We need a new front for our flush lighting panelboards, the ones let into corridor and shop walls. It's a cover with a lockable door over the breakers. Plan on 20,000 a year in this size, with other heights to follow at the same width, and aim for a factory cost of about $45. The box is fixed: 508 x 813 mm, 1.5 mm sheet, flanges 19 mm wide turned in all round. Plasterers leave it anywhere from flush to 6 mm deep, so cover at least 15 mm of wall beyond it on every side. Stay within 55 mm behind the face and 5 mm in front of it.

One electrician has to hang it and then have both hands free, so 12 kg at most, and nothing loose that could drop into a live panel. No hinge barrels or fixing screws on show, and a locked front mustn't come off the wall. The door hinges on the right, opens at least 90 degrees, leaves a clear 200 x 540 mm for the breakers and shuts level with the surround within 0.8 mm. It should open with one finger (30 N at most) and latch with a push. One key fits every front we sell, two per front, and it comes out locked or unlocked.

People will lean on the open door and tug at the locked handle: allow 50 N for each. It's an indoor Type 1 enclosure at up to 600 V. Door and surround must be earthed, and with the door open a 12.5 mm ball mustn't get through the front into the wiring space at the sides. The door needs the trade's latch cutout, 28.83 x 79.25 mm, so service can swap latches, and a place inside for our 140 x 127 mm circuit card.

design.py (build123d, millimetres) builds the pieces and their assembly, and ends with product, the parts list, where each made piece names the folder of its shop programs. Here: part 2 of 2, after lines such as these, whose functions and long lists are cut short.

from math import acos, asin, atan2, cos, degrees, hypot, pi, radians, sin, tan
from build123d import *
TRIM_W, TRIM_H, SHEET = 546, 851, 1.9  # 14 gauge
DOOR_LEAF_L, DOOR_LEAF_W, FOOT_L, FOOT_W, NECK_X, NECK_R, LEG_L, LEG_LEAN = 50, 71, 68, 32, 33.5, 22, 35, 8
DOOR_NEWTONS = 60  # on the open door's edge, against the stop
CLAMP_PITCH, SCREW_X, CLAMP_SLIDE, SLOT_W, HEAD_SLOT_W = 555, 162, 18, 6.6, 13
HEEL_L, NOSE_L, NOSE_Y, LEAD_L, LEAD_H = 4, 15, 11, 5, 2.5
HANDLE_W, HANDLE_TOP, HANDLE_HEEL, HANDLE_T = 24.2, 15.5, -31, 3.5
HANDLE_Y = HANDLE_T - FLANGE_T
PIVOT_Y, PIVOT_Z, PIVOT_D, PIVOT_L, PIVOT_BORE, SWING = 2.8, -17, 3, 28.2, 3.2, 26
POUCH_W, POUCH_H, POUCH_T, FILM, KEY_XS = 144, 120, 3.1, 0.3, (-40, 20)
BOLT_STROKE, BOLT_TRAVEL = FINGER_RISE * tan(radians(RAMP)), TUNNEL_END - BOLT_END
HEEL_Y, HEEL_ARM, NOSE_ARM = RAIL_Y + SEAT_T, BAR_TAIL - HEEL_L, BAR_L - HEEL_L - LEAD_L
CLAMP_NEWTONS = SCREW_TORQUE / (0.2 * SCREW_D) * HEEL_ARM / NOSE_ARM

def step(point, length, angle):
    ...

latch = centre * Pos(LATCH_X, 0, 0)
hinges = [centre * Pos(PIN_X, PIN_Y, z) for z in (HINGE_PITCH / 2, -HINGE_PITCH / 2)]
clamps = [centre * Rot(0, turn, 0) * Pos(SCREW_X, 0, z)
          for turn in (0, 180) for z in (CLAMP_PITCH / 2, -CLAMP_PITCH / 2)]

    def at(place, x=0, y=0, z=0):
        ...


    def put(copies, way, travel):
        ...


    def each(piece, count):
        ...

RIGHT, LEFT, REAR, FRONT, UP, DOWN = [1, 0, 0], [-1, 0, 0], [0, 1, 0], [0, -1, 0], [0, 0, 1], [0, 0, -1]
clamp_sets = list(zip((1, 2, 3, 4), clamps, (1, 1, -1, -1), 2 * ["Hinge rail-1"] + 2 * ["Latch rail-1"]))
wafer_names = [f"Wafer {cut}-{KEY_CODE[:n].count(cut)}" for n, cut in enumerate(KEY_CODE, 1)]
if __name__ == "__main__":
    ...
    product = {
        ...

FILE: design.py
        "order": [
            {"put": ["Trim-1"]},
            {"group": "hinge rail", "steps": [{"put": ["Hinge rail-1"]}, put(each("Earth stud", 2), FRONT, 20)]},
            put(["@hinge rail"], REAR, 60),
            put(["Latch rail-1", "Trim rest-1"], REAR, 60),
            put(each("Clamp seat", 4) + each("Fixed leaf", 2), REAR, 60),
            put(each("End rail", 2), REAR, 60),
            put(each("Clamp screw", 4), FRONT, 40),
            *[put(each(piece, 4), REAR, 50) for piece in ("Clamp spring", "Clamp bar", "Push nut")],
            {"group": "door", "steps": [{"put": ["Door-1"]}, put(each("Door leaf", 2), REAR, 30)]},
            # held wide open, the door is hooked into the slots knuckles first, slid along its legs and swung shut
            {"put": ["@door"], "turn": {"at": at(hinges[0], -5, 0.25), "axis": UP, "angle": 113},
             "path": [[-29, -7.7, 0], [0, -60, 0]]},
            put(["Hinge pin-1"], DOWN, 90),
            put(["Hinge pin-2"], UP, 90),
            put(each("Hinge clip", 2), LEFT, 12),
            *[put([name], [*step((0, 0), 1, -LEG_LEAN), 0], 40) for name in ("Ring terminal-1", "Earth screw-1")],
            *[put(names, REAR, 40) for names in (["Ring terminal-2", "Box lug-1"], each("Earth washer", 2), each("Earth nut", 2))],
            {"group": "plug", "steps": [{"put": ["Lock plug-1"]}, put(each("Wafer spring", 5), DOWN, 20),
                                        put(wafer_names, DOWN, 20)]},
            {"group": "handle", "steps": [{"put": ["Handle-1"]}, put(["@plug"], FRONT, 30), put(["Cam-1"], REAR, 20)]},
            {"group": "latch", "steps": [{"put": ["Latch housing-1"]}, put(["Bolt spring-1"], LEFT, 40),
                                         put(["Bolt-1"], LEFT, 40), put(["@handle"], FRONT, 40),
                                         put(["Pivot pin-1"], RIGHT, 40)]},
            # the finished latch snaps in whole: the cutout's edge pushes the bolt back by its bevel
            {**put(["@latch"], FRONT, 50), "aside": {"Bolt-1": [BOLT_TRAVEL, 0, 0]}},
            put(["Pouch-1"], REAR, 60),
            *[{"put": names, "path": [[0, 0, POUCH_H + 1], [0, 60, 0]]} for names in (["Card-1"], each("Key", 2))],
        ],
        "show": [
            {"move": {"handle": SWING}, "seconds": 0.7},
            {"move": {"door": 95}, "seconds": 1.5},
            {"move": {"handle": 0, **{f"clamp {n}.slide": -CLAMP_SLIDE for n, *_ in clamp_sets}}, "seconds": 0.8},
            {"move": {f"clamp {n}.slide": 0 for n, *_ in clamp_sets}, "seconds": 0.8},
            {"move": {"door": 0}, "seconds": 2.2},
        ],
        "stands": False,
        "mounted": ["Trim-1"],  # the box holds the trim rest and the clamp bars, which draw the trim to the wall
        "part_of": "panelboard",
        "spec": {"size": [TRIM_W, None, TRIM_H], "grams": 10490,
                 "work": [{"drive": "handle", "by": "finger", "out": "bolt", "travel": BOLT_STROKE}],
                 "loads": [{"on": "Handle-1", "newtons": 60, "way": FRONT, "at": at(latch, 0, HANDLE_Y, HANDLE_TOP)},
                           {"joint": "door", "newtons": DOOR_NEWTONS},
                           {"on": "Clamp bar-1", "newtons": CLAMP_NEWTONS, "way": REAR,
                            "at": at(clamps[0], NOSE_ARM - HEEL_ARM, NOSE_Y)}]},
    }
